**Kick-off: radio-controlled tracked stunt vehicle**

Our toy range has fast cars but nothing that crosses grass, gravel and curbs. Retail buyers want a tracked stunt vehicle for children from eight up. It has to look like a low muscle car on tracks and spin on the spot. We plan 100,000 a year.

What it must do:
- Reach at least 12 km/h on flat, hard ground.
- Climb a dry 40% slope with a run-up.
- Run 15 minutes on a charge.
- Survive a 250 mm drop onto a hard floor, any way up, and running into a wall at full speed.
- Work outdoors in dust and grit on dry land. It is not for water.

Limits:
- No more than 330 x 200 x 140 mm, to fit the shelf carton.
- No more than 1,000 g.
- At least 15 mm clear under the belly.

What it must work with:
- Our 2.4 GHz hand transmitter, at 30 m.
- Our 7.2 V NiMH charger, which has the keyed two-pole Tamiya connector (square pole plus). The child takes the pack out to charge it.

Safety: EN 71-1 and EN 62115. The battery compartment opens only with a tool, and its screws must stay with the cover. A jammed drive must not overheat.

Cost: 16 euros at the factory gate for the vehicle with its pack, without transmitter and charger. Tooling is written off over the first two years.

We are a mid-sized toy maker with our own moulding, decorating and assembly halls. Regular suppliers do die casting, stamping, wire and tube work, turning, cold heading, sintering, rubber, foam, electronics and packaging.

Please come back with a layout, the load cases behind it, and an honest list of what still needs testing.

## Design

**What the drop and the slope ask for**

I plan on 800 g. The drop sets the running gear. The wall sets the nose, with 0.8 x 3.8 x 3.8 / 2 = 5.8 J against the drop's 2.0 J. The bumper's upper edge stands 5 mm ahead of the body, but its sloping bar meets the body's lower edge after about 2.6 mm. To stop the vehicle in that, with steadily rising force, it would have to bear 2 x 5.8 / 0.0026 = 4,460 N. What the bar, its two screws and the body behind it can stand of that is still to be worked out. If 6 mm tread ribs take up a 250 mm fall with steadily rising force, the peak is 2 x 0.8 x 9.81 x 0.25 / 0.006 = 654 N. That is an estimate to be tested. A nose-first or tail-first landing puts half of it, 327 N, on each of two wheels.

On a 40% slope the pull is 0.8 x 9.81 x 0.371 = 2.9 N. At a 32 mm wheel radius that is 0.047 N m a side, before belt drag. 

**Two motors, one for each track**

One motor with a steering gearbox would need clutches or brakes and a servo. Two small brushed motors steer by speed alone and can run in opposite directions, which gives the spin. They also suit the cost aim.

The motors do not fit end to end. A drive unit, from the back of its motor cap to its outer bearing, is 64 mm long, so two need 128 mm. Between 36 mm belts there are 99 mm, and even a vehicle 200 mm wide would leave only about 123 mm. So the units interlock. The left motor lies low and ahead of the axle, the right one above it. Their axes are 35.6 mm apart and each cap is about 28 mm across its barrel. The price is a different case and cover for each side.

**Gearing from 14,700 rpm**

The motor is a 280-size can that turns 14,700 rpm under load and stalls at 0.022 N m. One gear stage at 13:1 would need about 170 teeth on a 13-tooth pinion. At module 0.5 that is an 85 mm gear inside a 64 mm wheel. Two stages do it: 13:48 at module 0.5 and 13:46 at module 0.6, or 13.07:1.

The wheel then turns 1,125 rpm. Fifteen belt lugs pass in a turn, 202 mm, so the speed is 3.8 m/s or 13.6 km/h. Stall torque at the wheel is 0.022 x 13.07 x 0.8 = 0.23 N m, or about 0.16 with both tracks stalled and the pack sagging. The lasting torque is 0.05 N m, so belt drag or a mass of 900 g can take a long climb past it; a short one can draw on the 0.16.

At stall the output tooth carries 0.23 / 0.0138 = 17 N. With a form factor of 0.3 the cluster's tooth sees 17 / (5.2 x 0.6 x 0.3) = 18 MPa, against some 40 for moist PA6. Pinion and output gear are acetal and the cluster between them is PA6. Shafts run in plain greased bores in PA6 shells, since ball bearings would eat into the cost aim.

**Steel where plastic shafts would break**

The output gear is moulded in one with an 8 mm hollow shaft that ends in a hexagon for the wheel. The wheel's middle stands 21.5 mm outside the bearing. A 327 N landing gives 7,030 N mm there. At the hexagon's foot, 18.5 mm from the load, the plastic alone would see 327 x 18.5 / 28 = 216 MPa, about three times what acetal stands. So one 4 mm rod runs through both shafts. If it took everything it would see 1,120 MPa, which calls for spring steel.

At the front, one 5 mm rod runs through tubes in the chassis and carries both idlers. Its overhang is 18.8 mm and the stress is 327 x 18.8 / 12.3 = 500 MPa. That is again too much for mild steel. Headed steel caps pressed on its ends hold the idlers.

**A belt without springs**

Sprung bogies would soften landings, but they add pivots, springs and cost. I use one fixed roller on each side and let the ribs give. The belt is TPE, 36 mm wide, with a 2 mm web and ribs up to 6 mm high. Its 40 inner lugs have a 13.45 mm pitch and engage 15 vanes in the drive wheel, spaced 13.40 mm at the running radius.

A belt moulded as a plain circle could serve both sides from one mould, but it would have to be bent to the arched upper run. I mould it in the outline in which it lies. Since its ribs fade toward the outer edge, that takes one mould for each side.

**The roller's load path**

On flat ground the belts bear only under the drive wheels and the rollers. I expect the centre of mass to lie nearer the rollers, so that they take three quarters of a flat landing: 654 x 0.75 / 2 = 245 N each. The roller's pin is 5 mm steel, pressed 11 mm deep into a boss of the ABS side frame. The seat sees about 28 MPa at its mouth.

The frame hangs outboard on two tabs. Each tab's heel presses on a chassis ledge about 4.8 mm inboard of its screw, while the roller pushes up 32 mm outboard of that ledge. The front tab takes 64%, so its screw is pulled with about 1,050 N. A 3 mm thread with 8 mm of hold in ABS sees 14 MPa in shear. The drive wheel's overhung load likewise tips each gearbox on its two screws, which is not worked out in full yet. Without the rear rod's help, levered over bosses that reach 2.7 mm inboard, each screw is pulled with about 327 x 39.7 / 2.7 / 2 = 2,400 N, too much for a 2.6 mm thread in ABS. A clamp over each outer bearing must hold the gearbox down, with about 327 x 39.7 / 15.2 = 850 N. Its screws have no place yet: the gearbox cover leaves 3.7 mm to the tub's wall, and the tail trim lies less than 0.5 mm above the bearing. Posts outside the wall, and how far the load on them bends it, have to be worked out.

**A tub, with the pack in the middle**

The chassis is an ABS tub with 1.8 mm walls. The gearboxes reach 17.7 mm below the axle, so the floor drops to 20 mm above the ground there, and skids on it reach 18.6 mm. An axle height of 40 mm leaves room for both.

The pack has six AA cells of 0.7 Ah. At full speed the motors draw 2 x 1.1 A, which gives 0.7 / 2.2 = 0.32 h. It lies in a box that opens downward, with the connector in a pocket beside it. The door has two tabs and one captive M3 screw. This screw is undone at every charge, so it runs in a brass insert and not in bare plastic.

**Skin that may be hit**

Body, canopy, visor, engine, lamps and tail trim are separate ABS mouldings in their own colours, which saves masking and painting. The bumper and the hoop spoiler stick out and are hit first. They are PP, which bends and comes back. Six screws from below hold the body, and two of them also hold the bumper.

**How the pieces are made**

At 100,000 a year everything plastic is injection moulded. There are 31 moulded shapes. At a planning figure of 10,000 euros a tool, they cost about 1.55 euros a vehicle over two years. Most pieces are drawn straight. Side cores are kept for the front axle tubes, the side frames, the roller, the gearbox cases, the motor caps and the tail trim. Rods are cut from wire; caps and roller pins are cold headed; sealing rings are punched from sheet.

**Board and wires**

The board lies ahead of the battery box. It carries the radio with a quarter-wave wire aerial, the controller and a bridge for each motor. Both motors together may take 9 A at a jam, so the 3 A slide switch feeds only the controller and the radio. Each motor has a 2 A resettable fuse and a current shunt, and a thermal cut-out inside its can. The controller is to rest a motor for 10 s after 3.2 A for 1 s.

The battery leads are knotted above the pocket's roof, so a pull on the plug does not reach the solder. The motor leads are tied together above the connector's pocket. No wire crosses a moving joint.

**Assembly and service**

Both drive units are built up, joined on the rear rod, lowered into the tub and screwed down from above. Board, side frames, idlers, wheels and belts follow, the idlers and wheels with their sealing rings. The tail trim, the finished body and the bumper come next, screwed from below, and the pack and its door last. One screw frees a drive wheel, and with it the belt.

**Check against the brief**

- Speed, 12 km/h: 13.6 by calculation; to be tested.
- Spin on the spot: the motors can run in opposite directions; the belts' sideways scrub is to be tested.
- Grass, gravel and curbs: the first two are to be tested. A curb over about 38 mm, as most are, is missed: it meets the sloping bumper before the belts, by up to 13 mm. The buyer must say which height counts; a higher one needs a shorter nose.
- 40% slope: torque suffices for short climbs, 0.16 N m a side against 0.047; grip, belt drag and the motors' 2 A fuses, which the 2.4 A of a 45% climb would overload, are to be tested. Such a fuse takes about twice its rating to trip, 2 x 2 = 4 A, so a short climb should pass; heat lowers that, so the test must include a hot day.
- 15 minutes: to be tested. It is 19 at full speed on the flat, but steady climbing at 2.4 A a motor would empty the pack in 9.
- Drop and wall: both are missed, the drop until the gearboxes are clamped, the wall until the bumper is shown to bear its load; then both are to be tested. The front frame screws, the gearbox screws and the rear rod come first. Landings on the roof, the spoiler or a side have no load case yet; spoiler, body posts and frame tabs must be worked out for them before release.
- Dust and grit: to be tested. Grit would wear open plain bores, so sealing rings lie at the drive shafts and at both ends of idlers and rollers; their drag is to be tested. Bare running play of 0.3 mm at each end would leave them no room, so the hubs of idlers and rollers stop 1.55 mm short, for rings of soft TPU 1.5 mm thick. Foam rings lie in the 4 mm between gearboxes and drive wheels. At 4 mm thick nothing squeezes them, and a shaft's 0.2 mm of end play opens a gap beside them, so they must be punched from 5 mm foam. Nothing else is sealed, and grit in the tub can enter the motors' vents. They need a fine mesh, and how much hotter it makes the motors has to be worked out.
- Size: met, 295 x 176 x 122 mm over bumper, frames and spoiler, against 330 x 200 x 140.
- Mass: about 800 g planned. Pack and belts could bring it nearer 900 g, which raises the loads above by an eighth; to be weighed against the 1,000 g allowed.
- Belly: met, 18.6 mm against 15.
- Transmitter at 30 m: to be tested.
- Charger: voltage and connector are met, 7.2 V NiMH and keyed with the square pole plus; whether its current suits 0.7 Ah cells is to be asked of the buyer.
- Safety: the captive screw is there for the compartment rule; whether its washer holds it is to be tested. The jam cut-out depends on the controller's program, still to be written and tested. A jam draws at most 9 / 2 = 4.5 A a motor, too close to the fuse's 4 A to trip it surely, so each motor also has a built-in thermal cut-out, which its own heat opens without the program; it adds cost. Whether it opens in time at a jam, and stays closed on a short climb, is to be tested. The rest of both standards is to be tested.
- Cost: not costed. Materials, bought parts, labour and the 1.55 euros for tools must be added up against 16 euros. Plain bores, brushed motors, self-coloured mouldings and the lack of suspension serve it.

Other weak spots: there is no slipping clutch, so a landing under power shocks the gear teeth. That load must be worked out, and a clutch added if they can't bear it. The sides share neither gearbox shells nor belts.

The model that follows lacks five changes. Its release waits for all of them:
- gearbox clamps, with posts for their screws
- a bumper that is shown to bear the wall
- foam rings 5 mm thick at the drive shafts
- a fine mesh over the motors' vents
- a nose short enough for the belts to meet first a curb of the height that the buyer names

design.py (build123d, millimetres) builds the pieces and their assembly, and ends with product, the parts list, where each made piece names the folder of its shop programs. Its other words: bodies: what moves as one, the first standing still; joins: how the copies of a body hold; joints: a tree, each at 0 in the pose drawn; couples: gears, screws, belts and cables; rolls: how it runs on the floor; cables: drawn only; order: each copy with the way it comes from, and how far; show: about six seconds of the product at work; along: threaded on before the wire is fixed; in_place: wound, tied or threaded where it sits; yearly: how many are made in a year; spec: the ratings, loads, sizes and flows of such a product; turn: leaves its place by turning; drives: what moves each axis. Part 1 of 3:

FILE: design.py
"""Radio-controlled tracked stunt vehicle. The nose points to -x, the left side to -y."""

import functools
import math

from build123d import *


# ---------------------------------------------------------------- axes
WHEELBASE = 180
AXLE_Z = 40
REAR_X, FRONT_X = WHEELBASE / 2, -WHEELBASE / 2
TRACK_Y = 67.5  # middle of each track
DRIVE_R, IDLER_R, ROLLER_R = 32, 23, 12.5  # where the track's inner face runs
ROLLER_AT = (-1, AXLE_Z - DRIVE_R + ROLLER_R)
TRACK_PLAY = 0.03

# ---------------------------------------------------------------- screws for plastics, 2.6 pan head; the thread that they form locks them
SCREW_D, PILOT_D, CLEAR_D, BOSS_D = 2.6, 2.1, 3, 5.4
SHORT_SCREW, LONG_SCREW = 8, 12
HEAD_ROOM, LEAD_IN = 5.6, 0.5
WIDE_SCREW_D, WIDE_PILOT_D, WIDE_CLEAR_D, WIDE_BOSS_D, WIDE_HEAD_D = 3, 2.4, 3.4, 6.4, 7.4  # with a washer head, at the frames and hubs

# ---------------------------------------------------------------- track
TRACK_W, TRACK_WEB = 36, 2
RIBS, RIB_H = 54, 6
RIB_ROWS = [(-17.5, 2.7, 5), (0, 3.4, RIB_H), (5, 3.2, 5.8), (16.5, 2, 0.8)]  # across, root width, height
LUGS, LUG_H, LUG_W, LUG_T = 40, 4.4, 7, 3.2
TRACK_PATH = [(REAR_X, AXLE_Z, DRIVE_R), (40, -123, 200), (-64, 21, 53.5), (FRONT_X, AXLE_Z, IDLER_R), (-62, 73, 65)]  # arcs: centre, radius

# ---------------------------------------------------------------- wheels; z runs outward from the track's middle, radii are the drive wheel's
WHEEL_HALF, GROOVE_HALF, WHEEL_WALL = 17, 4, 1.5
SPOKES, VANES, VANE_T = 6, 15, 1.4
GROOVE_DEPTH = 5.2
DISH = [(12.5, 0), (22.3, 14), (30, 16.2)]  # cone and spoke tops
SPOKE_FOOT = [(9, 4.4), (15, 7.4), (31, 5.6)]  # radius, half width
SPOKE_TOP = [(9, 2.6), (15, 4.4), (31, 2.8)]
WINDOW = [(20, 0, 0.8), (27.4, 5.6, 0.8), (27.4, -5.6, 0.8)]
HUB_R, HUB_TOP, HUB_FACE, HUB_END = 10.3, 10, 9, -17.5
STAR_OUT = [(20.6, 3.8), (15, 0)]  # a lobe's corner; the radius of the notch
STAR_IN = [(15.7, 2.7), (12.9, 0)]
STAR_T, STAR_TIP, STAR_TIP_T = 2.3, 11.6, 1.4
HUB_STAR = [(7.2, 1.3), (5.6, 0)]
STAR_PEG_R, STAR_PEG_D, STAR_PEG_END, STAR_PLAY = 18, 2.3, 0.4, 0.12  # pegs, cemented in the wheel
DRIVE_SCREW_R, IDLER_SCREW_R = 21.5, 13.6
IDLER_TURN = 20
FRONT_ROD_D, FRONT_ROD_L = 5, 154  # one rod through both idlers
AXLE_CAP_D, AXLE_CAP_DEEP, AXLE_CAP_GRIP, PIN_HEAD_H = 7.4, 3.8, 0.08, 1.8  # each cap is pressed home on the rod's end
ROLLER_PIN_D, ROLLER_PIN_L, ROLLER_HEAD_D, ROLLER_BOSS_D = 5, 25, 7.4, 10.6  # the pin lands on the floor of its seat
ROLLER_HALF, ROLLER_DISC, ROLLER_HUB = 11, 2, (-7.7, 2.9)  # the hub's two ends
SEAL, SEAL_ROOM = (5.1, 7.4, 1.5), 1.55  # bore, outside, thickness; a sealing ring lies at each end of the idlers' and rollers' hubs
SHAFT_SEAL = (8.1, 11, 3.95)  # foam, between gearbox and drive wheel
PIN_GRIP, RUN_PLAY, END_PLAY = 0.05, 0.2, 0.3  # the knurls of pins and motor shafts add 0.15 to the grip; running bores are greased

# ---------------------------------------------------------------- side frame; x, height, and z outward from the vehicle's middle
FRAME_OUT, FRAME_BACK, FRAME_WALL, FRAME_DRAFT = 85, 56.5, 1.7, 2
FRAME_QUAD = [(-72.4, 19.8), (66.2, 12.5), (66.2, 65), (-72.4, 57.6)]
FRAME_ARCHES = [(-93.3, 38.7, 27.8), (90.5, 38.8, 35.4)]
VEE, VEE_Z = [(-66, 62), (-28.3, 25), (26, 23.3), (53, 68)], 66
VEE_DIP, VEE_DIP_Z = [(-46, 49.7, 4.2), (-23.5, 27, 4.2), (22.6, 25.3, 4.2), (41, 54.8, 4.2)], 62
BEAM, BEAM_Z = [(-55.4, 52.4), (-2.5, 55.8), (-2.5, 62), (-63.6, 60.8)], 67.6
FRAME_WINDOWS = [[(-30, 46, 2), (-16.2, 32.5, 2), (0.5, 48, 2)], [(-1.5, 48, 2), (15.3, 29.5, 2), (29.5, 50, 2)],
                 [(-60, 48, 1.2), (-60.5, 33, 1.2), (-43.5, 32.5, 1.2)], [(50, 48, 1.2), (37.5, 30, 1.2), (50.5, 30, 1.2)]]
FRAME_SLOT = [(-4, 38.4, 1.1), (2, 38.4, 1.1), (2, 41, 1.1), (-4, 41, 1.1)]
COLLAR_END, COLLAR_WALL, WINDOW_DRAFT = 48.4, 1.5, 3  # the windows' walls run inward
FOOT_END, FOOT_TOP = 45.6, 44  # the middle two run on under the body's rim, and bear on the chassis
RAMPS = [([(-80, 10), (-12, 10), (-56, 31), (-80, 31)], [(-80, 10), (-24, 10), (-34, 18), (-80, 20.5)]),
         ([(14, 4), (75, 4), (75, 28), (47, 28)], [(26, 4), (75, 4), (75, 13), (36, 14.6)])]  # at the web, and near the rim
RAMP_Z = 80
FRAME_BOLTS = [(-59.4, 48.6, 61.4), (-62, 30.2, 61.6), (51.4, 50.6, 61.4), (52.6, 25, 65)]  # imitation: x, height, top
GUARD, GUARD_Z, GUARD_T = [(3.1, 54.3), (58.9, 58), (59.2, 61.6), (44.8, 78.4, 4), (12.9, 69.9)], 86.2, 2
GUARD_PANEL = [(16, 59, 1), (48, 61, 1), (51, 65, 1), (43, 73, 1), (19, 67.5, 1)]
GUARD_RIBS_X = (20, 33, 46)
HOOD_R, HOOD_Z, HOOD_ROOM_Z = 13.3, 83, 79.3
HOOD_HUB = [(4.9, HOOD_Z), (4.6, 84), (3, 84), (2.6, 84.8, 0.5), (0, 84.8)]
TABS, TAB_Y, TAB_Z, TAB_W, TAB_T = [(-19.5, 10.8), (32, 8.4)], 40, 48.3, 13.4, 2.6  # x and the cheeks' height
TAB_CHEEK, TAB_HEEL, TAB_STEP, TAB_LEDGE = 2.4, 34.3, (35.6, 5.5), 36  # the heel bears on a ledge of the chassis; the cheeks step down over it

# ---------------------------------------------------------------- gearboxes; origin on the rear axle, z outward from the vehicle's middle
MODULE_1, PINION_TEETH, CLUSTER_TEETH = 0.5, 13, 48
MODULE_2, SMALL_TEETH, OUTPUT_TEETH = 0.6, 13, 46
SHIFT, BACKLASH = 0.3, 0.12
RATIO = CLUSTER_TEETH / PINION_TEETH * OUTPUT_TEETH / SMALL_TEETH
MOTOR_RPM = 14700  # under load
CASE_Z, SPLIT_Z, COVER_Z, CASE_WALL = 24, 34, 40, 1.5
CASE_RADII = (16.5, 14.6, 14.4)  # round output, cluster and motor
CUP_END, CAP_L, CUP_R, EAR_R = 3, 21, 14.3, 17.2
PINION_Z, CLUSTER_Z, OUTPUT_Z = (26.4, 31, 35.4), (26.6, 30.6, 37.7), (32.2, 37.4)
BEARING_END, SHAFT_D, SHAFT_END, HEX_AF, HEX_FROM = 46, 8, 74.5, 6.8, 49  # hexagon
ROD_D, ROD_L = 4, 124
GEAR_PIN_D, GEAR_PIN_L, GEAR_PIN_Z = 2, 18, 22.8
MOUNT_Z, MOUNT_T = 30.5, 3.5
UNITS = {-1: dict(motor=(-31.5, 8), ears=60, lug=(11.7, 14), mounts=[(-50.6, 7), (21.4, 0)]),  # left: motor low and ahead
         1: dict(motor=(-1, 22.5), ears=36, lug=(19.6, -2.5), mounts=[(32.2, 12), (-21.4, 0)])}  # right: motor above the axle
VENTS, VENT_W, VENT_L = (-3.6, 1.4), 1.6, 13
CAP_VENTS = (-5, 0, 5)
MOTOR_D, MOTOR_FLATS, MOTOR_L, MOTOR_END_L, MOTOR_TABS = 24.2, 18.3, 30.8, 6, 3.5  # 280 can
MOTOR_SHAFT_D, MOTOR_SHAFT_L, MOTOR_BOSS_D, MOTOR_BOSS_H, TERMINAL_R = 2, 10, 8, 2, 8
CHOKE_D, CHOKE_L = 4, 8

# ---------------------------------------------------------------- chassis
WALL, RIB_T, TUB_Y, RIM_Z = 1.8, 1.3, 45.5, 50  # the rim stands 2.5 inside the body
TUB_PLAN = [(-117, 0), (-116.5, 18), (-100, 24), (-86, 29), (-73, TUB_Y), (102, TUB_Y), (117, 40), (138, 19), (135, 12), (132, 6.5), (131, 0)]
BELLY = [(-124, 38.6, 19, 39.6, 0.2), (-96, 33, 21, 39.5, 0.2), (-74, 33, 23, 39.5, 0.2), (-46, 33, 30, 39.5, 1), (-38, 28, 36, 39.5, 1),
         (40, 28, 36, 39.5, 1.6), (51, 22.5, 41.5, 32, 2.6), (76, 20, 41, 32, 1.4), (102, 20, 41, 32, 0.2), (108, 27, 41, 36, 0.2),
         (110.5, 36, 41, 39.5, 0.2), (142, 36, 41, 39.5, 0.2)]  # x, floor, its half width, top of the bevel, depth of the keel groove
RIM_FORE = [(-125, 52.2), (-80.2, 52.2), (-70.2, 47.2), (-57, 47.2), (-56, RIM_Z)]
RIM_AFT = [(57, RIM_Z), (64, 60), (65.3, 60), (65.7, 46.7), (108, 45), (122, 40.6), (142, 40.6)]
STAY, STAY_Z = [(-87, 24), (-45, 34.2), (-45, 38.5), (-70, 50), (-87, 50)], 38.4
STAY_PANELS = [[(-83, 27, 1.6), (-66, 30.6, 1.6), (-83, 43, 1.2)], [(-45, 36.2, 0.8), (-62, 31.6, 4), (-79.5, 43.2, 0.8)]]
FLOOR_GROOVE = [(30, 28, 13, 23.4, 0.8), (40, 28, 13.2, 22, 0.8), (51, 22.5, 13.4, 20.2, 0.8), (76, 20, 14, 16, 0.4), (87, 20, 14.1, 14.5, 0.1)]  # x, floor, from y, to y, depth
RUNNER = [(52, 22.4, 34, 38, -0.3), (76, 20, 31, 38.6, 0.8), (96, 20, 27, 38.6, 1.4), (103, 20.6, 23, 38.6, 2), (107.6, 26.6, 24, 37.6, 0.6)]  # x, floor, from y, to y, height
TUBE_D, TUBE_IN, TUBE_END, TUBE_PLAY = 8.4, 17, 48.7, 0.15
BAY = [(-27, -13.5, 2), (27, -13.5, 2), (27, 32, 2), (-27, 32, 2)]
PLUG_BAY = [(-27, -32, 2), (27, -32, 2), (27, -15, 1), (-27, -15, 1)]
SEAT_Z, BAY_TOP, PLUG_BAY_TOP = 30, 59.6, 48
DOOR = [(-31, -34, 2), (31, -34, 2), (31, -7), (38, -4.5), (38, 4.5), (31, 7), (31, 34, 2), (-31, 34, 2)]
DOOR_T, DOOR_SCREW, DOOR_TABS_Y, DOOR_TAB_W, DOOR_TAB_L = 2, (33.5, 0), (-22, 22), 8, 3
DOOR_SCREW_D, DOOR_SCREW_L, DOOR_NECK_D, DOOR_NECK_L, DOOR_HEAD = 3, 10, 2.3, 6, (5.6, 2.4)  # captive M3 screw; its neck slides in a retaining washer
RETAINER = (2.4, 6.4, 0.8)  # bore, outside, thickness
INSERT_D, INSERT_L, INSERT_Z = 4, 4, 34.8  # the brass insert is heat-set from inside, and lies deep enough for the screw to back right out
INSERT_TOP = INSERT_Z + INSERT_L
DOOR_PANEL, DOOR_STEPS_X = [(-27, 18.6), (27, 18.6), (-19, 29)], range(-24, 12, 8)
BODY_POSTS = [(-78.6, 14.4, 48.8), (2, 40, 66), (117, 21, 64)]  # x, y, top
RING_BORE = 8.8  # the front posts take the bumper's cups
AXLE_RIBS_X, NOSE_RIB_X, NOSE_RIBS_Y, FINS_Y = (FRONT_X + 3.5, FRONT_X - 3.5), -72.8, (-8, 8), (-13, 0, 13)
BOARD = [(-71, -42), (-30.5, -42), (-30.5, 18), (-71, 18)]
BOARD_Z, BOARD_T, BOARD_HOLE_D = 50, 1.6, 2.8
BOARD_SCREWS, BOARD_PEGS = [(-68, 14.5), (-34.5, -38)], [(-37, 13), (-66, 3)]
PADS = {"plus": (-34, -4), "minus": (-34, -27), "aerial": (-68, -8), -1: [(-43.5, -39), (-47.5, -39)], 1: [(-59.5, -39), (-63.5, -39)]}  # where the leads are soldered in
LEAD_HOLE_D, SWITCH_HOLE_D = 1.15, 1.6
AERIAL_D, AERIAL_H, AERIAL_L, AERIAL_TURN = 1.1, 6, 28, 176  # a quarter wave at 2.4 GHz
SWITCH_AT, SWITCH_TRAVEL, SWITCH_PITCH = (-56.5, 14), 4, 4.7
SWITCH_L, SWITCH_W, SWITCH_H, LEVER_X, LEVER_Y, LEVER_H = 12.7, 6.9, 8, 4, 3, 4
NOSE_FLOOR, KNOB_D, SLIDER_L, SLIDER_W, SLIDER_Z = 33, 3.6, 12.6, 8, 35.1  # the slider hangs on the switch's lever, clear of the floor
PACK = (52, 43, 29)  # six AA cells, two rows of three
PLUG_W, PLUG_H, SOCKET_L, PLUG_L, PLUG_NOSE, PLUG_PITCH = 13, 8, 21, 14, 8, 6.2  # Tamiya two-pole
PLUG_X, PLUG_Y, LEAD_HOLE = 3.5, -23.5, (-23.5, -23.5)
SOCKET_WINDOW = (-25.8, -15.8, PLUG_Y - 7, PLUG_Y + 7)  # passes the socket, but not the knot
PACK_LEAD_D, MOTOR_LEAD_D = 1.6, 1.3
KNOT_AT, KNOT_R, KNOT_SWING, KNOT_DEEP = (-17.5, 68), 8.6, 2.6, 2  # x and height of the knot that takes a pull on the plug
TIE_AT, TIE_BUNDLE, TIE_W, TIE_T, TIE_HEAD = (16, -24, 65), 3.2, 2.5, 1, (5, 4.7, 3.6)

# ---------------------------------------------------------------- bumper
SKID = [(-72.5, 0), (-72.5, 20.5, 4), (-90, 21.5), (-118.6, 18.6), (-118.6, 0)]
SKID_LINE = [(-55, NOSE_FLOOR), (-96.5, NOSE_FLOOR), (-126, 38.7)]
BUMPER_T = 2
BAR = [(0, -119.4, 35.2, -133.6, 56), (19, -119.4, 35.2, -133, 56), (26, -119.5, 45, -128.6, 57), (48, -108, 53.5, -113, 59.5)]  # y, lower edge, upper edge
BAR_T = 2.4
SKID_WINDOWS = [[(-93, 12), (-95, 5), (-109, 3.8)], [(-96.5, 15.5), (-110, 7.5), (-111, 14.5)]]
SKID_RIBS = [(0, -80), (-17.2, -89), (17.2, -89)]  # y, and where each runs out
BAR_WINDOW, BAR_PANEL = [(-124.4, 19), (-126.4, 24), (-123.6, 24.5)], [(-125.4, 27.5), (-120.6, 28), (-113, 44)]
BAR_TEETH_Y, BAR_TOOTH = (-11, 0, 11), [(-128.4, -124.4, 2.4, 43.5), (-128.6, -128.2, 4, 49.6)]  # from x, to x, half width, height

# ---------------------------------------------------------------- body: x, then (y, z) of the shoulder, the ridge and the deck's edge
SKIN = [(-129, 21, 52.5, 17.5, 53.8, 12, 54.2), (-114, 29, 56, 21, 62, 14, 62.6), (-100, 35.5, 59, 23, 68, 16, 68.4), (-80, 43.5, 64, 27, 75.4, 21, 75.6),
        (-58, 46.8, 72, 32, 80.4, 26, 80.2), (-30, 47, 81, 36.5, 86.6, 29, 85.6), (0, 47, 87.5, 39, 93, 30, 91), (30, 47, 91, 41, 99, 29, 95.6),
        (60, 47, 92, 42, 102, 26, 97), (85, 46.5, 91.5, 41, 104, 23, 96.6), (105, 44, 89, 38, 103, 21, 94.6), (122, 38, 86.5, 32.5, 97, 19, 90.6),
        (141, 28, 83.5, 24, 86, 15, 84)]
SKIN_WALL, SKIN_FOOT, SKIN_DRAFT, CROWN, SHOULDER_BULGE, SEAM = 1.5, 44, 1.5, 0.8, 0.06, 0.15
BODY_PLAN = [(-126.5, 0), (-125.6, 12), (-123, 24), (-112, 55), (132, 55), (138, 27), (133, 14), (133, 0)]
BODY_RIM = [(-135, 52.6), (-80, 52.6), (-70, 47.5), (58, 47.5), (65.6, 59.3), (79.7, 71.9), (94.9, 80), (112, 81.6), (145, 82.2)]
CREASE, CREASE_PLAN = [(-80, 51), (-57, 71.6), (-24, 81)], [(-76, 40), (-76, 46.2), (-57, 48.6), (-25, 47.6), (-25, 40)]
SCOOP = [(-12, 33.4, 34.6, 90.3), (14, 31.6, 37.4, 91.8)]  # x, from y, to y, floor
BODY_POST_TOPS = (72.8, 89.5, 90)  # ends of the cored holes
WELL_D, WELL_FLOOR = 5.7, 1.6
CANOPY = [(-107, 8, 60, 64.6), (-99, 12.5, 62, 71.2), (-84, 17, 66, 81.6), (-65, 22, 71, 94), (-50, 25.5, 74, 99.4), (-32, 28, 77, 101.2), (-12, 29, 80, 101), (10, 27.6, 84, 99.8)]  # x, half width, foot, crown
CANOPY_PLAN = [(-98, 0), (-98, 6.5, 6), (-60, 45), (20, 45), (20, 0)]
CANOPY_END, CANOPY_POSTS = 7, [(-70, 0, 73.5), (-22, 0, 83)]
VISOR = [(-34, 102.9, 88), (-12, 105, 90.6), (14, 106, 96.4), (46, 105.4, 102.4)]  # x, crown, height at the side
VISOR_HALF = 41
VISOR_PLAN = [(-31, 0), (-31, 3), (-30, 11, 4), (-11, 28, 30), (15, 38.5, 6), (42, 36, 0.6), (23, 22, 8), (15.5, 15, 3), (15.5, 0)]
VISOR_POSTS = [(12, -21, 89), (12, 21, 89)]
ENGINE_BLOCKS = [(21, 40, 12.6, 107.6), (48, 63, 11.6, 105), (70, 83, 10.6, 103.8)]  # top face: from x, to x, outer y, height
ENGINE_FOOT, ENGINE_BASE, ENGINE_LEAN = 92, 101, 17
ENGINE_POSTS = [(30, -7.5, 93), (76.5, 6.5, 93.5)]
ENGINE_PIPES = [(52, 60, 100.6), (64, 72, 100.4)]
LAMP = [(-113, 0.56, 0.64, 0.72, 0.8, 0.2), (-100, 0.28, 0.52, 0.78, 0.9, 2.4), (-80, 0.28, 0.5, 0.84, 0.94, 4.6), (-68, 0.52, 0.68, 0.86, 0.94, 2.4), (-56, 0.8, 0.84, 0.89, 0.93, 0.2)]  # x, four places across the shoulder, height
LAMP_RIM, LAMP_POST = 1.5, (-84, 35.5, 64.5)
WING = [(0, 123, 121, 161, 120.2, 2.4), (12, 122.5, 120.8, 160.6, 120, 2.4), (21, 119, 119.8, 158.5, 119.2, 2.7), (27, 109, 117.2, 149, 117.4, 3.2),
        (32, 91, 112, 130, 113, 3.6), (35.8, 71, 104.6, 109, 105.8, 3.6), (39, 52, 95.5, 92, 96.5, 3.4)]  # y, leading edge, trailing edge, thickness
WING_CAMBER, WING_POSTS = 0.6, [(98, 35.6, 95), (76, 37.8, 94)]  # two posts under the foot of each leg
TAIL = [(38, [(60, 47.4), (104, 45.6), (118, 40), (127, 28), (128, 12)]), (56, [(60, 47.8), (104, 46), (119, 41.6), (131, 32), (132, 12)]),
        (77, [(60, 48.2), (104, 46.4), (120, 43), (141, 36), (142, 12)]), (83, [(60, 48), (104, 43.6), (120, 37.5), (134, 27), (132, 12)])]  # height, half outline
TAIL_SIDE = [(66, 47), (108, 45.4), (122, 41), (160, 40), (160, 82.2), (112, 81.3), (95, 79.6), (80, 71.6), (66, 59)]
EXHAUST = [(1.2, 57, 2), (12, 55, 3), (15, 67, 5), (13, 78, 3), (1.2, 78, 2)]
EXHAUST_CUT = [(140, 50), (153, 80)]
TAIL_VENT = [(124, 63, 1), (131, 63, 1), (137.5, 75, 1), (131, 75, 1)]
LUG_THICK = 2  # the tail trim's lugs, clamped between the rear posts

ACROSS = Plane.XZ  # sketches seen from the left side; their z runs to -y


# ================================================================ sketch and feature helpers
def polar(r, angle, about=(0, 0)):
    return about[0] + r * math.cos(math.radians(angle)), about[1] + r * math.sin(math.radians(angle))


def both_sides(half):
    """A whole outline from its half at +y."""
    return [*half, *((x, -y, *r) for x, y, *r in reversed(half) if y)]


def flipped(points, side):
    return [(x, side * y, *r) for x, y, *r in points]


def oblong(x0, x1, y0, y1, r=0):
    return [(x0, y0, r), (x1, y0, r), (x1, y1, r), (x0, y1, r)]


def corners(points):
    """Each corner with its radius and the directions in and out."""
    spots = [Vector(p[0], p[1]) for p in points]
    for k, p in enumerate(points):
        yield spots[k], (p[2] if len(p) > 2 else 0), (spots[k] - spots[k - 1]).normalized(), (spots[(k + 1) % len(spots)] - spots[k]).normalized()


def grown(points, by):
    """The outline moved outward."""
    hand = math.copysign(1, sum(a[0] * b[1] - a[1] * b[0] for a, b in zip(points, [*points[1:], points[0]])))
    out = []
    for at, r, a, b in corners(points):
        to = at + Vector(a.Y + b.Y, -a.X - b.X) * (hand * by / (1 + a.dot(b)))
        out.append((to.X, to.Y, r and max(r + by * math.copysign(1, hand * a.cross(b).Z), 0.4)))
    return out


def outline(points):
    """A closed wire through corners (x, y) or (x, y, radius)."""
    ends, edges = [], []
    for at, r, a, b in corners(points):
        turn = math.acos(max(-1, min(1, a.dot(b))))
        reach = r * math.tan(turn / 2)
        ends.append((at - a * reach, at + (b - a).normalized() * (r / math.cos(turn / 2) - r) if reach else None, at + b * reach))
    for (start, middle, end), after in zip(ends, [*ends[1:], ends[0]]):
        if middle is not None:
            edges.append(Edge.make_three_point_arc(start, middle, end))
        edges.append(Edge.make_line(end, after[0]))
    return Wire(edges)


def wrapped(circles, grow=0):
    """The wire that runs anticlockwise round circles (x, y, r) and along their tangents."""
    leaves = [math.degrees(math.atan2(b[1] - a[1], b[0] - a[0]) - math.acos((a[2] - b[2]) / math.dist(a[:2], b[:2]))) for a, b in zip(circles, [*circles[1:], circles[0]])]
    edges = []
    for k, (c, after) in enumerate(zip(circles, [*circles[1:], circles[0]])):
        sweep = (leaves[k] - leaves[k - 1]) % 360
        edges.append(Edge.make_three_point_arc(*(polar(c[2] + grow, leaves[k - 1] + sweep * t, c) for t in (0, 0.5, 1))))
        edges.append(Edge.make_line(polar(c[2] + grow, leaves[k], c), polar(after[2] + grow, leaves[k], after)))
    return Wire(edges)


def block(shape, z0, z1, lean=1, grow=0, plane=Plane.XY):
    """An outline at z0, extruded to z1 with its sides leaning in by the draft angle."""
    way = plane.z_dir * math.copysign(1, z1 - z0)
    with BuildPart() as feature:
        with BuildSketch(plane.offset(z0)):
            add(Face(shape if isinstance(shape, Wire) else outline(grown(shape, grow))))
        extrude(amount=abs(z1 - z0), dir=way)
        if lean:
            draft([f for f in feature.faces() if abs(f.normal_at().dot(way)) < 0.5], Plane(plane.offset(z0).origin, z_dir=way), lean)
    return feature.solid()


def peg(at, d, z0, z1, lean=0.5, plane=Plane.XY):
    """A round boss or core pin: d across at z0, tapering toward z1."""
    foot = Plane(plane.from_local_coords((at[0], at[1], z0)), z_dir=plane.z_dir * (z1 - z0))
    high = abs(z1 - z0)
    return Solid.make_cone(d / 2, d / 2 - high * math.tan(math.radians(lean)), high, foot) if lean else Solid.make_cylinder(d / 2, high, foot)


def pilot(at, z0, z1, d=PILOT_D):
    """A cored hole for a thread-forming screw, with its lead-in."""
    way, taper = math.copysign(1, z1 - z0), abs(z1 - z0) * math.tan(math.radians(0.5))
    mouth = d / 2 + min(taper / 2, 0.04)
    steps = [(0, z0 - way), (d / 2 + 0.3, z0 - way), (d / 2 + 0.3, z0), (mouth, z0 + way * LEAD_IN), (mouth - taper, z1), (0, z1)]
    return turned(steps).translate((at[0], at[1], 0))


def lead_in(at, d, z, way, size=LEAD_IN, plane=Plane.XY):
    """The chamfer at the mouth of a hole that runs from z in this direction."""
    return peg(at, d + 2 * size + 0.2, z - way * 0.1, z + way * (size + 0.2), 45, plane)


def turned(profile):
    """A profile of (radius, z) revolved about z."""
    with BuildPart() as feature:
        with BuildSketch(Plane.XZ):
            add(Face(outline(profile)))
        revolve(axis=Axis.Z)
    return feature.solid()


def slab(profile, half=70):
    """A side profile (x, z) extruded right across."""
    return block(profile, -half, half, 0, plane=ACROSS)


def under(line, floor=0, lift=0):
    """All that lies under a side line."""
    return slab([(line[0][0], floor), *((x, z + lift) for x, z in line), (line[-1][0], floor)])


def faceted(sections):
    return Solid.make_loft([Wire.make_polygon(s) for s in sections], ruled=True)


def row_at(rows, x):
    """The row at x, on curves that pass through the given rows and never overshoot them."""
    rates = [[(v - u) / (b[0] - a[0]) for u, v in zip(a, b)] for a, b in zip(rows, rows[1:])]
    slopes = [rates[0], *([2 * p * q / (p + q) if p * q > 0 else 0 for p, q in zip(a, b)] for a, b in zip(rates, rates[1:])), rates[-1]]
    k = max(0, min(sum(r[0] <= x for r in rows) - 1, len(rows) - 2))
    h = rows[k + 1][0] - rows[k][0]
    t = (x - rows[k][0]) / h
    return [(1 + 2 * t) * (1 - t) ** 2 * a + t * (1 - t) ** 2 * h * p + t * t * (3 - 2 * t) * b + t * t * (t - 1) * h * q
            for a, b, p, q in zip(rows[k], rows[k + 1], slopes[k], slopes[k + 1])]


def stations(x0, x1, count):
    return [x0 + (x1 - x0) * k / (count - 1) for k in range(count)]


def sunk(section, x, wall):
    """The points of section(x), which run from +y over the top to -y, moved into the body by a wall's thickness."""
    points, ahead, out = section(x), section(x + 0.1), []
    for k, p in enumerate(points):
        a, b = (p - points[k - 1]) if k else (points[1] - p), (points[k + 1] - p) if k + 1 < len(points) else (p - points[k - 1])
        way = (a.normalized() + b.normalized()).normalized()
        inward = Vector(0, -way.Z, way.Y)
        out.append(p + inward * (wall * math.hypot(1, (ahead[k] - p).dot(inward) / 0.1) / way.dot(a.normalized())))
    return out


# ================================================================ body shell and its trim
def skin_points(x):
    _, y1, z1, y2, z2, y3, z3 = row_at(SKIN, x)
    foot = y1 + (z1 - SKIN_FOOT) * math.tan(math.radians(SKIN_DRAFT))
    half = [(foot, SKIN_FOOT), (y1, z1), ((y1 + y2) / 2 + (z2 - z1) * SHOULDER_BULGE, (z1 + z2) / 2 + (y1 - y2) * SHOULDER_BULGE), (y2, z2), (y3, z3)]
    return [Vector(x, y, z) for y, z in (*half, (0, z3 + CROWN), *((-y, z) for y, z in reversed(half)))]


@functools.cache
def skin(wall=0.0, lift=0.0):
    """The body's form, or the room inside it."""
    wires = []
    for x in stations(SKIN[0][0], SKIN[-1][0], 28):
        p = [v + Vector(0, 0, lift) for v in sunk(skin_points, x, wall)]
        line, arc = Edge.make_line, Edge.make_three_point_arc
        wires.append(Wire([line(p[0], p[1]), arc(*p[1:4]), line(p[3], p[4]), arc(*p[4:7]), line(p[6], p[7]), arc(*p[7:10]), line(p[9], p[10]), line(p[10], p[0])]))
    return Solid.make_loft(wires)


def scoop(side, wall):
    """The room over an imitation air intake under the visor."""
    (x0, a0, b0, z0), (x1, a1, b1, z1) = SCOOP
    level = lambda grow, rise: [(x, side * y, z + rise) for x, y, z in ((x0 - grow, a0 - grow, z0), (x1 + grow, a1 - grow, z1), (x1 + grow, b1 + grow, z1), (x0 - grow, b0 + grow, z0))]
    return faceted([level(0.85 * wall, -wall), level(0.85 * wall + 1.6, 8 - wall)])


def body_form(wall):
    with BuildPart() as form:
        add(skin(wall))
        add(block(both_sides(BODY_PLAN), 40, 110, 1.5, -wall), mode=Mode.INTERSECT)
        add([scoop(side, wall) for side in (-1, 1)], mode=Mode.SUBTRACT)
    return form.part


def pair(x, y, z):
    return [(x, -y, z), (x, y, z)]


WELLS = [*CANOPY_POSTS, *VISOR_POSTS, *ENGINE_POSTS, *pair(*LAMP_POST), *(p for post in WING_POSTS for p in pair(*post))]
BODY_FEET = [(x, side * y, z + (LUG_THICK if x > REAR_X else 0), top) for (x, y, z), top in zip(BODY_POSTS, BODY_POST_TOPS) for side in (-1, 1)]


def body_rim():
    """All that is cut away under the shell: wheel arches, and slots for the cheeks of the side frames' tabs, between which a tongue closes each tab."""
    half, inner = TAB_W / 2, TAB_W / 2 - TAB_CHEEK
    slot = lambda high: [(half + 0.8, BODY_RIM[2][1]), (half + 0.35, TAB_Z + high + 0.2), (inner - 0.35, TAB_Z + high + 0.2), (inner - 0.7, TAB_Z + TAB_T + 0.25)]
    slots = [(x + way * dx, z) for x, high in TABS for way in (-1, 1) for dx, z in slot(high)[::-way]]
    return under([*BODY_RIM[:3], *slots, *BODY_RIM[3:]])


def make_body():
    with BuildPart() as bosses:
        add([peg(p, BOSS_D, p[2], 110, -0.5) for p in BODY_FEET])
        add([peg(p, WELL_D + 2.6, p[2] - WELL_FLOOR, 110, -1) for p in WELLS])  # wells for the trim's posts
    with BuildPart() as room:
        add(body_form(SKIN_WALL))
        add(bosses.part, mode=Mode.SUBTRACT)
    with BuildPart() as body:
        add(body_form(0))
        add([block(flipped(CREASE_PLAN, side), SKIN_FOOT + 1, 85, SKIN_DRAFT) & under(CREASE) for side in (-1, 1)])
        add(body_rim(), mode=Mode.SUBTRACT)
        add(room.part, mode=Mode.SUBTRACT)
        add([peg(p, BOSS_D, p[2], p[3] - 5, -0.5) for p in BODY_FEET])  # the posts reach below the rim
        add([pilot(p, p[2], p[3]) for p in BODY_FEET], mode=Mode.SUBTRACT)
        add([peg(p, WELL_D, p[2], 112, -1) for p in WELLS], mode=Mode.SUBTRACT)
        add([peg(p, CLEAR_D, p[2] - 3, p[2] + 1, 0) for p in WELLS], mode=Mode.SUBTRACT)
    return body.part


def trim_post(at, top, within):
    """A screw post that hangs from a trim piece into its well."""
    with BuildPart() as post:
        add(peg(at, BOSS_D, at[2], 130, -0.5))
        add(within, mode=Mode.INTERSECT)
        add(peg(at, BOSS_D, at[2], at[2] + 4, -0.5))
        add(pilot(at, at[2], top), mode=Mode.SUBTRACT)
    return post.part


def canopy_points(x):
    _, half, foot, crown = row_at(CANOPY, x)
    return [Vector(x, half * y, foot - 6 if z < 0 else foot + (crown - foot) * z)
            for y, z in ((1.12, -1), (1, 0), (0.84, 0.45), (0.6, 0.8), (0.32, 0.96), (0, 1), (-0.32, 0.96), (-0.6, 0.8), (-0.84, 0.45), (-1, 0), (-1.12, -1))]


def canopy_form(wall):
    sections = [sunk(canopy_points, x, wall) for x in stations(CANOPY[0][0], CANOPY[-1][0], 16)]
    return Solid.make_loft([Wire([Edge.make_spline(p, parameters=list(range(len(p)))), Edge.make_line(p[-1], p[0])]) for p in sections])


def canopy_end():
    return slab([(CANOPY_END + 0.4, 70), (20, 70), (20, 110), (CANOPY_END, 110)])


def make_canopy():
    with BuildPart() as canopy:
        add(canopy_form(0))
        add(block(both_sides(CANOPY_PLAN), 69, 110, 3), mode=Mode.INTERSECT)
        add(canopy_end(), mode=Mode.SUBTRACT)
        add(skin(0, SEAM), mode=Mode.SUBTRACT)
        add(canopy_form(SKIN_WALL), mode=Mode.SUBTRACT)
        add([trim_post(p, row_at(CANOPY, p[0])[3] - 2.6, canopy_form(SKIN_WALL / 2)) for p in CANOPY_POSTS])
    return canopy.part


def visor_form(wall):
    wires = []
    for x in stations(VISOR[0][0], VISOR[-1][0], 9):
        _, crown, side = row_at(VISOR, x)
        p = [(x, VISOR_HALF, 80), (x, VISOR_HALF, side - wall), (x, 0, crown - wall), (x, -VISOR_HALF, side - wall), (x, -VISOR_HALF, 80)]
        wires.append(Wire([Edge.make_line(*p[:2]), Edge.make_three_point_arc(*p[1:4]), Edge.make_line(*p[3:]), Edge.make_line(p[4], p[0])]))
    return Solid.make_loft(wires)


def make_visor():
    with BuildPart() as visor:
        add(block(both_sides(VISOR_PLAN), 90, 110, 0))
        add(visor_form(0), mode=Mode.INTERSECT)
        add(visor_form(SKIN_WALL), mode=Mode.SUBTRACT)
        add([trim_post(p, 102, visor_form(SKIN_WALL / 2)) for p in VISOR_POSTS])
    return visor.part


def engine_form(wall):
    with BuildPart() as form:
        for side in (-1, 1):
            add([block(flipped(oblong(x0, x1, 2.6, y, 2.2), side), top - wall, ENGINE_FOOT - wall, -ENGINE_LEAN, -0.7 * wall) for x0, x1, y, top in ENGINE_BLOCKS])
        add(block(oblong(24, 80, -10.5, 10.5), ENGINE_BASE - wall, ENGINE_FOOT - wall, -10, -wall))
    return form.part


def make_engine():
    with BuildPart() as engine:
        add(engine_form(0))
        for side in (-1, 1):
            add([block(flipped(oblong(x0, x1, 11, 20, 1.2), side), top, ENGINE_FOOT, -8) for x0, x1, top in ENGINE_PIPES])  # manifold stubs
            add([block(flipped(oblong(x0, x1, 2.6, y, 2.2), side), top + 0.1, top - 0.5, 25, -1.5) for x0, x1, y, top in ENGINE_BLOCKS], mode=Mode.SUBTRACT)
        add(skin(0, SEAM), mode=Mode.SUBTRACT)
        add(engine_form(1.7), mode=Mode.SUBTRACT)
        add([trim_post(p, top - 1.8, peg(p, 9, 90, top - 1, 0)) for p, (*_, top) in zip(ENGINE_POSTS, ENGINE_BLOCKS[::2])])
    return engine.part


def on_shoulder(x, t, lift):
    """A place on the left shoulder: t runs from the ridge to the flank."""
    _, y1, z1, y2, z2, _, _ = row_at(SKIN, x)
    bulge = 4 * t * (1 - t) * SHOULDER_BULGE
    return x, -(y2 + (y1 - y2) * t + (z2 - z1) * bulge), z2 + (z1 - z2) * t + (y1 - y2) * bulge + lift


def lamp_section(x, a, b, c, d, high):
    """Two crests with a furrow between them, on a low rim."""
    top = [on_shoulder(x, t, LAMP_RIM + share * high) for t, share in ((a, 0), (b, 0.62), ((b + c) / 2, 0.5), (c, 0.8), (d, 0))]
    return [(x, top[0][1] + 0.2, top[0][2] - 5), *top, (x, top[-1][1] - 0.2, top[-1][2] - 5)]


def make_left_lamp():
    sections = [lamp_section(*row) for row in LAMP]
    post = (LAMP_POST[0], -LAMP_POST[1], LAMP_POST[2])
    with BuildPart() as lamp:
        add(faceted(sections))
        add(skin(0, SEAM), mode=Mode.SUBTRACT)
        add(peg(post, BOSS_D, post[2], post[2] + 4, -0.5))
        with BuildPart(mode=Mode.ADD):
            add(peg(post, BOSS_D, post[2], 85, -0.5))
            add(faceted([[(x, y, z - 0.5) for x, y, z in s] for s in sections]), mode=Mode.INTERSECT)
        add(pilot(post, post[2], post[2] + 7), mode=Mode.SUBTRACT)
    return lamp.part


def make_right_lamp():
    with BuildPart() as lamp:
        add(make_left_lamp())
        mirror(about=Plane.XZ, mode=Mode.REPLACE)
    return lamp.part


def wing_point(y, t, up):
    """A place on the hoop: t runs along the chord from the leading edge, up through the thickness from its middle."""
    rows = [*((-y, *rest) for y, *rest in reversed(WING[1:])), *WING]
    (_, x0, z0, x1, z1, deep), beside = row_at(rows, y), row_at(rows, y + 0.01)
    normal = Vector(0, (z1 - beside[4]) / 0.01, 1).normalized()
    return Vector(x0 + (x1 - x0) * t, y, z0 + (z1 - z0) * t) + normal * (4 * t * (1 - t) * WING_CAMBER + up * deep)


def wing_stations():
    return stations(-WING[-1][0], WING[-1][0], 79)


def under_wing():
    """All that lies under a surface through the hoop, from the foot of its leading edge to the top of its trailing edge."""
    grid = [[wing_point(y, t, 0.495 * t - 0.26) for t in stations(-0.1, 1.1, 5)] for y in wing_stations()]
    return Solid.extrude(Face.make_surface_from_array_of_points(grid), (0, 0, -40))


def make_wing():
    wires = []
    for y in wing_stations():
        top, low = [wing_point(y, *p) for p in ((0, 0.28), (0.5, 0.5), (1, 0.25))], [wing_point(y, *p) for p in ((1, -0.25), (0.5, -0.5), (0, -0.28))]
        wires.append(Wire([Edge.make_three_point_arc(*top), Edge.make_line(top[-1], low[0]), Edge.make_three_point_arc(*low), Edge.make_line(low[-1], top[0])]))
    feet = under_wing() + skin(0, 0.8)
    with BuildPart() as wing:
        add(Solid.make_loft(wires))
        add(skin(0, SEAM), mode=Mode.SUBTRACT)
        add([trim_post(p, p[2] + 7, peg(p, 8, p[2] - 1, 115, 0) & feet) for post in WING_POSTS for p in pair(*post)])
    return wing.part


def tail_form(wall):
    levels = []
    for k, (z, half) in enumerate(TAIL):
        lean = 1.5 if k >= 2 else 1.05  # the shoulder slopes, so its wall is wider in plan
        levels.append([(x, y, z + wall * (-1, 0, 0, 1)[k] * 0.1) for x, y, _ in grown(both_sides([(half[0][0] - 3 * wall, half[0][1]), *half[1:]]), -wall * lean)])
    return faceted(levels)


def exhaust(side, wall):
    """A tail pipe, which tapers to its mouth; with a wall, its bore, which widens."""
    return block([(side * y, *rest) for y, *rest in EXHAUST], 155, 120, 1 if wall else -1, -max(wall, 0.3), Plane.YZ)


def tail_vent(side):
    """The room over a sunk panel in the trim's cheek."""
    return block(TAIL_VENT, -side * 28, -side * 70, -1, plane=ACROSS) - tail_form(0.65)


def make_tail_trim():
    x, y, z = BODY_POSTS[2]
    with BuildPart() as pipes:
        add([exhaust(side, 0) for side in (-1, 1)])
        add(slab([*EXHAUST_CUT, (165, 80), (165, 50)]), mode=Mode.SUBTRACT)
        with BuildPart(mode=Mode.SUBTRACT):
            add([exhaust(side, 1.5) for side in (-1, 1)])
            add(tail_form(0), mode=Mode.SUBTRACT)
        add(tail_form(0.8), mode=Mode.SUBTRACT)
    with BuildPart() as lugs:
        add([block([(x - 4.4, s * y - 4.6, 2), (145, s * y - 5), (145, s * y + 5), (x - 4.4, s * y + 4.6, 2)], z - 1, z + 15, 0) for s in (-1, 1)])
        add(slab([(x - 7, z + 0.1), (x + 33, z - 0.3), (x + 33, z + 13), (x - 7, z + 6)]), mode=Mode.INTERSECT)
        for s in (-1, 1):  # each lug is a channel, in which the body's post stands
            add(faceted([[(u, s * y + v, h) for v, h in ((-w, low), (w, low), (w, z + 16), (-w, z + 16))] for u, w, low in ((x - 7, 3.2, z + LUG_THICK - 0.1), (x + 33, 2.8, z + LUG_THICK + 0.3))]), mode=Mode.SUBTRACT)
        add(tail_form(0.8), mode=Mode.INTERSECT)
        add([peg(p, CLEAR_D, z - 1, z + 3, 0) for p in pair(x, y, z)], mode=Mode.SUBTRACT)
    with BuildPart() as trim:
        add(tail_form(0))
        add(tail_form(1.6), mode=Mode.SUBTRACT)
        add(slab(TAIL_SIDE), mode=Mode.INTERSECT)
        add([tail_vent(side) for side in (-1, 1)], mode=Mode.SUBTRACT)
        add([pipes.part, lugs.part])
    return trim.part


# ================================================================ chassis, bumper, door
def belly(wall):
    """All that lies above the underside, or above the floor."""
    line = grown([*((x, z) for x, z, *_ in BELLY), (BELLY[-1][0], 90), (BELLY[0][0], 90)], -wall)
    sections = []
    for (x, z, _), (_, foot, flat, bevel, keel) in zip(line, BELLY):
        turn = math.atan2(bevel - foot, TUB_Y + 1 - flat)
        half = [(6, z + keel), (9, z), (flat - wall * math.tan(turn / 2), z), (TUB_Y + 1, z - foot + bevel + wall * (1 / math.cos(turn) - 1)), (TUB_Y + 1, 90)]
        sections.append([(x, y, h) for y, h in (*half, *((-y, h) for y, h in reversed(half)))])
    return faceted(sections)


@functools.cache
def tub_form(wall):
    with BuildPart() as form:
        add(block(both_sides(TUB_PLAN), AXLE_Z, 15, 1.5, -wall))
        add(block(both_sides(TUB_PLAN), AXLE_Z, 75, -0.6 if wall else 1, -wall))
        add(belly(wall), mode=Mode.INTERSECT)
        add([block(flipped(STAY, side), STAY_Z + wall, 26, -30, 0.6 * wall) for side in (-1, 1)], mode=Mode.SUBTRACT)
    return form.part


def unit_spot(side, at, z=0):
    """A gearbox's own coordinates in the vehicle's."""
    return REAR_X - side * at[0], side * z, AXLE_Z + at[1]


MOUNTS = [unit_spot(side, at, MOUNT_Z) for side, unit in UNITS.items() for at in unit["mounts"]]
TAB_SPOTS = [(x, side * TAB_Y, TAB_Z) for side in (-1, 1) for x, _ in TABS]
POSTS = [p for post in BODY_POSTS for p in pair(*post)]


def post_bore(at):
    return RING_BORE if at[0] < 0 else HEAD_ROOM


def door_window(y, grow=0):
    return block(oblong(DOOR[0][0] - DOOR_TAB_L - 1, BAY[0][0] - 0.2 - WALL, y - DOOR_TAB_W / 2 - 0.5, y + DOOR_TAB_W / 2 + 0.5), SEAT_Z - 0.1, SEAT_Z + 2.6, -3, grow)


def door_notch(y):
    """Room in the battery box's wall for a tab of the door to swing out."""
    return block(oblong(BAY[0][0] - WALL - 0.6, BAY[0][0] + 1, y - DOOR_TAB_W / 2 - 0.4, y + DOOR_TAB_W / 2 + 0.4), SEAT_Z - 0.5, SEAT_Z + 2.1, 1)


def floor_groove(side):
    return faceted([[(x, side * (y0 - 0.5), z - deep), (x, side * (y0 + 0.5 * deep), z + deep), (x, side * (2 * y1 - y0), z - deep)] for x, z, y0, y1, deep in FLOOR_GROOVE])


def runner(side):
    """A skid along the edge of the floor, which swells toward the tail."""
    return faceted([[(x, side * y, h) for y, h in ((y0 - 2.4, z + 1), (y0, z - high), (y1, z - high), (y1 + 1.6, z + 1))] for x, z, y0, y1, high in RUNNER])


def axle_rib(x, side):
    """A cross rib's end, which runs out along the axle's tube."""
    section = lambda y, top: [(x + way * w, side * y, z) for way, w, z in ((-1, 0.6, AXLE_Z), (1, 0.6, AXLE_Z), (1, 0.5, top), (-1, 0.5, top))]
    return faceted([section(27, 49), section(TUBE_END - 1, AXLE_Z + 3.2)]) - tub_form(WALL / 2)

def make_chassis():
    rib = lambda x0, x1, y0, y1, top: block(oblong(x0, x1, y0, y1), top, 18, -0.5)
    t, axle_at = RIB_T / 2, (FRONT_X, AXLE_Z)
    with BuildPart() as inside:
        add([block(BAY, SEAT_Z - 3, BAY_TOP + WALL, 1, WALL), block(PLUG_BAY, SEAT_Z - 3, PLUG_BAY_TOP + WALL, 1, WALL + 0.05)])  # battery box
        add(block(DOOR, SEAT_Z + WALL, 25, -1, 0.2 + WALL))  # ledge of the door
        add([peg(DOOR_SCREW, RETAINER[1] + 3.6, SEAT_Z + 2.8, 18, -0.5), peg(DOOR_SCREW, 2 * INSERT_D, INSERT_TOP, SEAT_Z, -0.5)])
        add(rib(BAY[1][0] + 0.8, DOOR_SCREW[0] - INSERT_D + 0.6, -1, 1, INSERT_TOP - 0.8))
        add([peg(p, post_bore(p) + 3, p[2] + 1.2 * (p[0] < REAR_X), 18, -0.5) for p in POSTS])
        add([peg(p, BOSS_D, p[2], 18, -0.5) for p in (*MOUNTS, *((*q, BOARD_Z) for q in BOARD_SCREWS))])
        add([peg(p, 3.6, BOARD_Z, 18, -0.5) for p in BOARD_PEGS])
        add([peg(p, 2.4, BOARD_Z, BOARD_Z + 3.5, 3) for p in BOARD_PEGS])
        for x, y, z in TAB_SPOTS:  # each tab's boss, the ledge under its heel, and the rib that ties both to the wall
            across = lambda y0, y1: sorted((math.copysign(y0, y), math.copysign(y1, y)))
            add([peg((x, y), WIDE_BOSS_D, z, 18, -0.5), rib(x - TAB_W / 2, x + TAB_W / 2 - 3 * (y < 0 < x), *across(33, TAB_LEDGE), z), rib(x - 1.2, x + 1.2, *across(34, 47), z)])
        add([rib(2 - t, 2 + t, *sorted((side * 33, side * 37)), 45) for side in (-1, 1)])
        add([rib(x - t, x + t, -46, 46, 47) for x in (*AXLE_RIBS_X, NOSE_RIB_X)] + [rib(-122, AXLE_RIBS_X[1], y - t, y + t, 46.5) for y in NOSE_RIBS_Y])
        add(tub_form(WALL / 2), mode=Mode.INTERSECT)
    with BuildPart() as axle:
        for side in (-1, 1):
            add(peg(axle_at, TUBE_D, side * TUBE_IN, side * TUBE_END, 0, ACROSS))
            add(block(oblong(AXLE_RIBS_X[1], AXLE_RIBS_X[0], *sorted((side * TUBE_IN, side * 30))), AXLE_Z, NOSE_FLOOR, -1) & tub_form(WALL / 2))
            add([axle_rib(x, side) for x in AXLE_RIBS_X])
            add(block(flipped([(FRONT_X, 26), (-70, 40), (-66, TUB_Y - 0.5), (FRONT_X, TUBE_END - 1)], side), STAY_Z + WALL, STAY_Z, 0))  # stay from the tube back to the flank
    with BuildPart() as outside:
        add([block(oblong(108, 131 + abs(y) * 0.25, y - t, y + t), 36.5, 28, 1) for y in FINS_Y])
        add([block(oblong(x, x + 10, y - t, y + t), 36.5, 31.5, 1) for x, y, _ in MOUNTS if x > REAR_X])
        add(slab([(106, 27), (136, 34), (136, 20), (106, 20)]), mode=Mode.SUBTRACT)
        add([peg(p, BOSS_D + 1, 37, 29, 3) for p in MOUNTS if p[0] > REAR_X])
        add([runner(side) - tub_form(WALL / 2) for side in (-1, 1)])
    notch = [(-TAB_W / 2 - 0.6, RIM_Z), (-TAB_W / 2 - 0.25, TAB_Z), (TAB_W / 2 + 0.25, TAB_Z), (TAB_W / 2 + 0.6, RIM_Z)]
    with BuildPart() as chassis:
        add(tub_form(0))
        add(under([*RIM_FORE, *((x + dx, z) for x, _ in TABS for dx, z in notch), *RIM_AFT]), mode=Mode.INTERSECT)
        add(tub_form(WALL), mode=Mode.SUBTRACT)
        add([inside.part, axle.part, outside.part])
        add([block(BAY, SEAT_Z - 1, BAY_TOP, 1), block(PLUG_BAY, SEAT_Z - 1, PLUG_BAY_TOP, 1), block(DOOR, SEAT_Z, 25, -2, 0.2)], mode=Mode.SUBTRACT)
        add(block(oblong(19, 26, -17, -12), SEAT_Z - 1, SEAT_Z + 9.5, 2), mode=Mode.SUBTRACT)  # way for the pack's leads
        add(block(oblong(*SOCKET_WINDOW, 1), PLUG_BAY_TOP - 1, PLUG_BAY_TOP + 3, 0), mode=Mode.SUBTRACT)
        add([cut(y) for y in DOOR_TABS_Y for cut in (door_window, door_notch)], mode=Mode.SUBTRACT)
        add(peg(DOOR_SCREW, RETAINER[1] + 0.5, SEAT_Z - 1, SEAT_Z + RETAINER[2] + 0.2, 1), mode=Mode.SUBTRACT)  # pocket of the retaining washer
        add([peg(DOOR_SCREW, WIDE_CLEAR_D, INSERT_Z, SEAT_Z, -0.5), lead_in(DOOR_SCREW, WIDE_CLEAR_D, SEAT_Z + RETAINER[2] + 0.2, 1)], mode=Mode.SUBTRACT)
        add([peg(DOOR_SCREW, INSERT_D, INSERT_Z, INSERT_TOP + 1, 0), lead_in(DOOR_SCREW, INSERT_D, INSERT_TOP, -1, 0.3)], mode=Mode.SUBTRACT)  # the screw draws the insert onto the step
        add([peg(p, post_bore(p), p[2] - WALL, 18, -0.5) for p in POSTS], mode=Mode.SUBTRACT)
        add([peg(p, CLEAR_D, p[2] - 3, p[2] + 1, 0) for p in POSTS], mode=Mode.SUBTRACT)
        add([peg(p, BOSS_D + 0.3, p[2], p[2] + 2, -10) for p in POSTS if p[0] < REAR_X], mode=Mode.SUBTRACT)  # seats for the body's posts
        add([pilot(p, p[2], floor) for p, floor in zip(MOUNTS, (30.5, 30.6, 28, 30.6))], mode=Mode.SUBTRACT)
        add([pilot(p, p[2], 36.5, WIDE_PILOT_D) for p in TAB_SPOTS] + [pilot(p, BOARD_Z, 38) for p in BOARD_SCREWS], mode=Mode.SUBTRACT)
        x, y = SWITCH_AT
        add(block(oblong(x - 10, x + 10, y - 4, y + 4, 3.8), NOSE_FLOOR - 0.5, NOSE_FLOOR + 0.5, 3), mode=Mode.SUBTRACT)
        add(block(oblong(x - 4.3, x + 4.3, y - 2.3, y + 2.3, 1.9), NOSE_FLOOR - 1, NOSE_FLOOR + 3, 0), mode=Mode.SUBTRACT)  # slot for the slider
        for side in (-1, 1):
            add([floor_groove(side), shaft_notch(side)], mode=Mode.SUBTRACT)
            add([block(flipped(panel, side), STAY_Z - 0.1, STAY_Z + 0.4, 10) for panel in STAY_PANELS], mode=Mode.SUBTRACT)
            add(peg(axle_at, FRONT_ROD_D + TUBE_PLAY, side * (TUBE_IN - 1), side * (TUBE_END + 1), 0, ACROSS), mode=Mode.SUBTRACT)
            add(lead_in(axle_at, FRONT_ROD_D + TUBE_PLAY, side * TUBE_END, -side, 0.4, ACROSS), mode=Mode.SUBTRACT)
    return chassis.part


def shaft_notch(side):
    r = SHAFT_D / 2 + 2.1
    return block([(REAR_X - r, AXLE_Z - r, r - 0.6), (REAR_X + r, AXLE_Z - r, r - 0.6), (REAR_X + r + 1, 50), (REAR_X - r - 1, 50)], side * 42.4, side * 47, 0, plane=ACROSS)


def bumper_bar(parting=False):
    """The bar across the nose; or all that lies under its middle."""
    rows = [*((-y, *rest) for y, *rest in reversed(BAR[1:])), *BAR]
    if parting:
        section = lambda x0, z0, x1, z1: [(x0 + BAR_T / 2, z0 + 0.4), (x1 + BAR_T / 2, z1 - 0.3), (x1 - 4, z1 - 0.6), (x1 - 6, 20), (x0 + 6, 20), (x0 + 5, z0 + 0.4)]
        return faceted([[(x, y * (1 + (abs(y) == BAR[-1][0]) * (row[3] - z) / 600), z) for x, z in section(*row)] for y, *row in rows])  # the ends lean out
    return faceted([[(x0, y, z0), (x1, y, z1 - 0.8), (x1 + 0.1, y, z1), (x1 + BAR_T, y, z1), (x0 + BAR_T, y, z0 + 0.9), (x0 + BAR_T - 0.1, y, z0)] for y, x0, z0, x1, z1 in rows])


def bar_windows(grow=0):
    return [block(flipped(BAR_WINDOW, side), 57, 40, -1, grow) for side in (-1, 1)]


def skid_rib(y, end):
    """A rib under the skid plate, which deepens toward the bar."""
    with BuildPart() as rib:
        add(block([(end, y + 0.6), (-118, y + 1.1), (-118, y - 1.1), (end, y - 0.6)], 37, 29, 1.5))
        add(under(SKID_LINE, 60, -1), mode=Mode.SUBTRACT)
        add(under([(-119, 30.8), (-104, 29.8), (end + 1, NOSE_FLOOR - BUMPER_T + 0.2)], 20), mode=Mode.SUBTRACT)
    return rib.part


def make_bumper():
    cups = pair(*BODY_POSTS[0])
    with BuildPart() as bumper:
        add(block(both_sides(SKID), 25, 45, 0))
        add(under(SKID_LINE, 20), mode=Mode.INTERSECT)
        add(under(SKID_LINE, 20, -BUMPER_T), mode=Mode.SUBTRACT)
        add(bumper_bar())
        add([skid_rib(*rib) for rib in SKID_RIBS])
        add([faceted([[(x, y + v, z) for x, v, _ in oblong(x0, x1, -half, half)] for x0, x1, half, z in BAR_TOOTH]) for y in BAR_TEETH_Y])
        add([block(flipped(BAR_PANEL, side), 58, 42, -1) - bumper_bar().translate((0, 0, 0.8)) for side in (-1, 1)], mode=Mode.SUBTRACT)
        add([block(flipped(w, side), 25, 45, 0) for w in SKID_WINDOWS for side in (-1, 1)] + bar_windows(), mode=Mode.SUBTRACT)
        add([peg(p, RING_BORE - 0.4, p[2] - WALL, NOSE_FLOOR - 1, -0.7) for p in cups])
        add([peg(p, HEAD_ROOM, p[2] - WALL - 1.6, 25, -0.5) for p in cups], mode=Mode.SUBTRACT)
        add([peg(p, CLEAR_D, p[2] - 5, p[2], 0) for p in cups], mode=Mode.SUBTRACT)
    return bumper.part


def make_door():
    face = SEAT_Z - DOOR_T
    with BuildPart() as door:
        add(block(DOOR, SEAT_Z, face, 2))
        for y in DOOR_TABS_Y:
            x = DOOR[0][0]
            add(block([(x + 1.4, y - DOOR_TAB_W / 2), (x + 1.4, y + DOOR_TAB_W / 2), (x - DOOR_TAB_L, y + 2.8, 1), (x - DOOR_TAB_L, y - 2.8, 1)], SEAT_Z, SEAT_Z + 1.5, 2))
        for side in (-1, 1):
            add(block(flipped(oblong(-29.5, 29.5, 6.5, 17), side), face, face - 1, 35))  # runners
            add(block(flipped(DOOR_PANEL, side), face - 0.1, face + 0.35, 15), mode=Mode.SUBTRACT)
            add([block(flipped([(x, 19.2), (x + 7.6, 19.2), (x + 6, 27.6 - 1.7 * k)], side), face, face + 0.8, 15) for k, x in enumerate(DOOR_STEPS_X)], mode=Mode.SUBTRACT)
        add(peg(DOOR_SCREW, DOOR_HEAD[0] + 3, face, face - 2, 3))
        add([peg(DOOR_SCREW, DOOR_HEAD[0] + 0.5, face, face - 3, -3), peg(DOOR_SCREW, WIDE_CLEAR_D, face - 1, SEAT_Z + 1, 0)], mode=Mode.SUBTRACT)
    return door.part
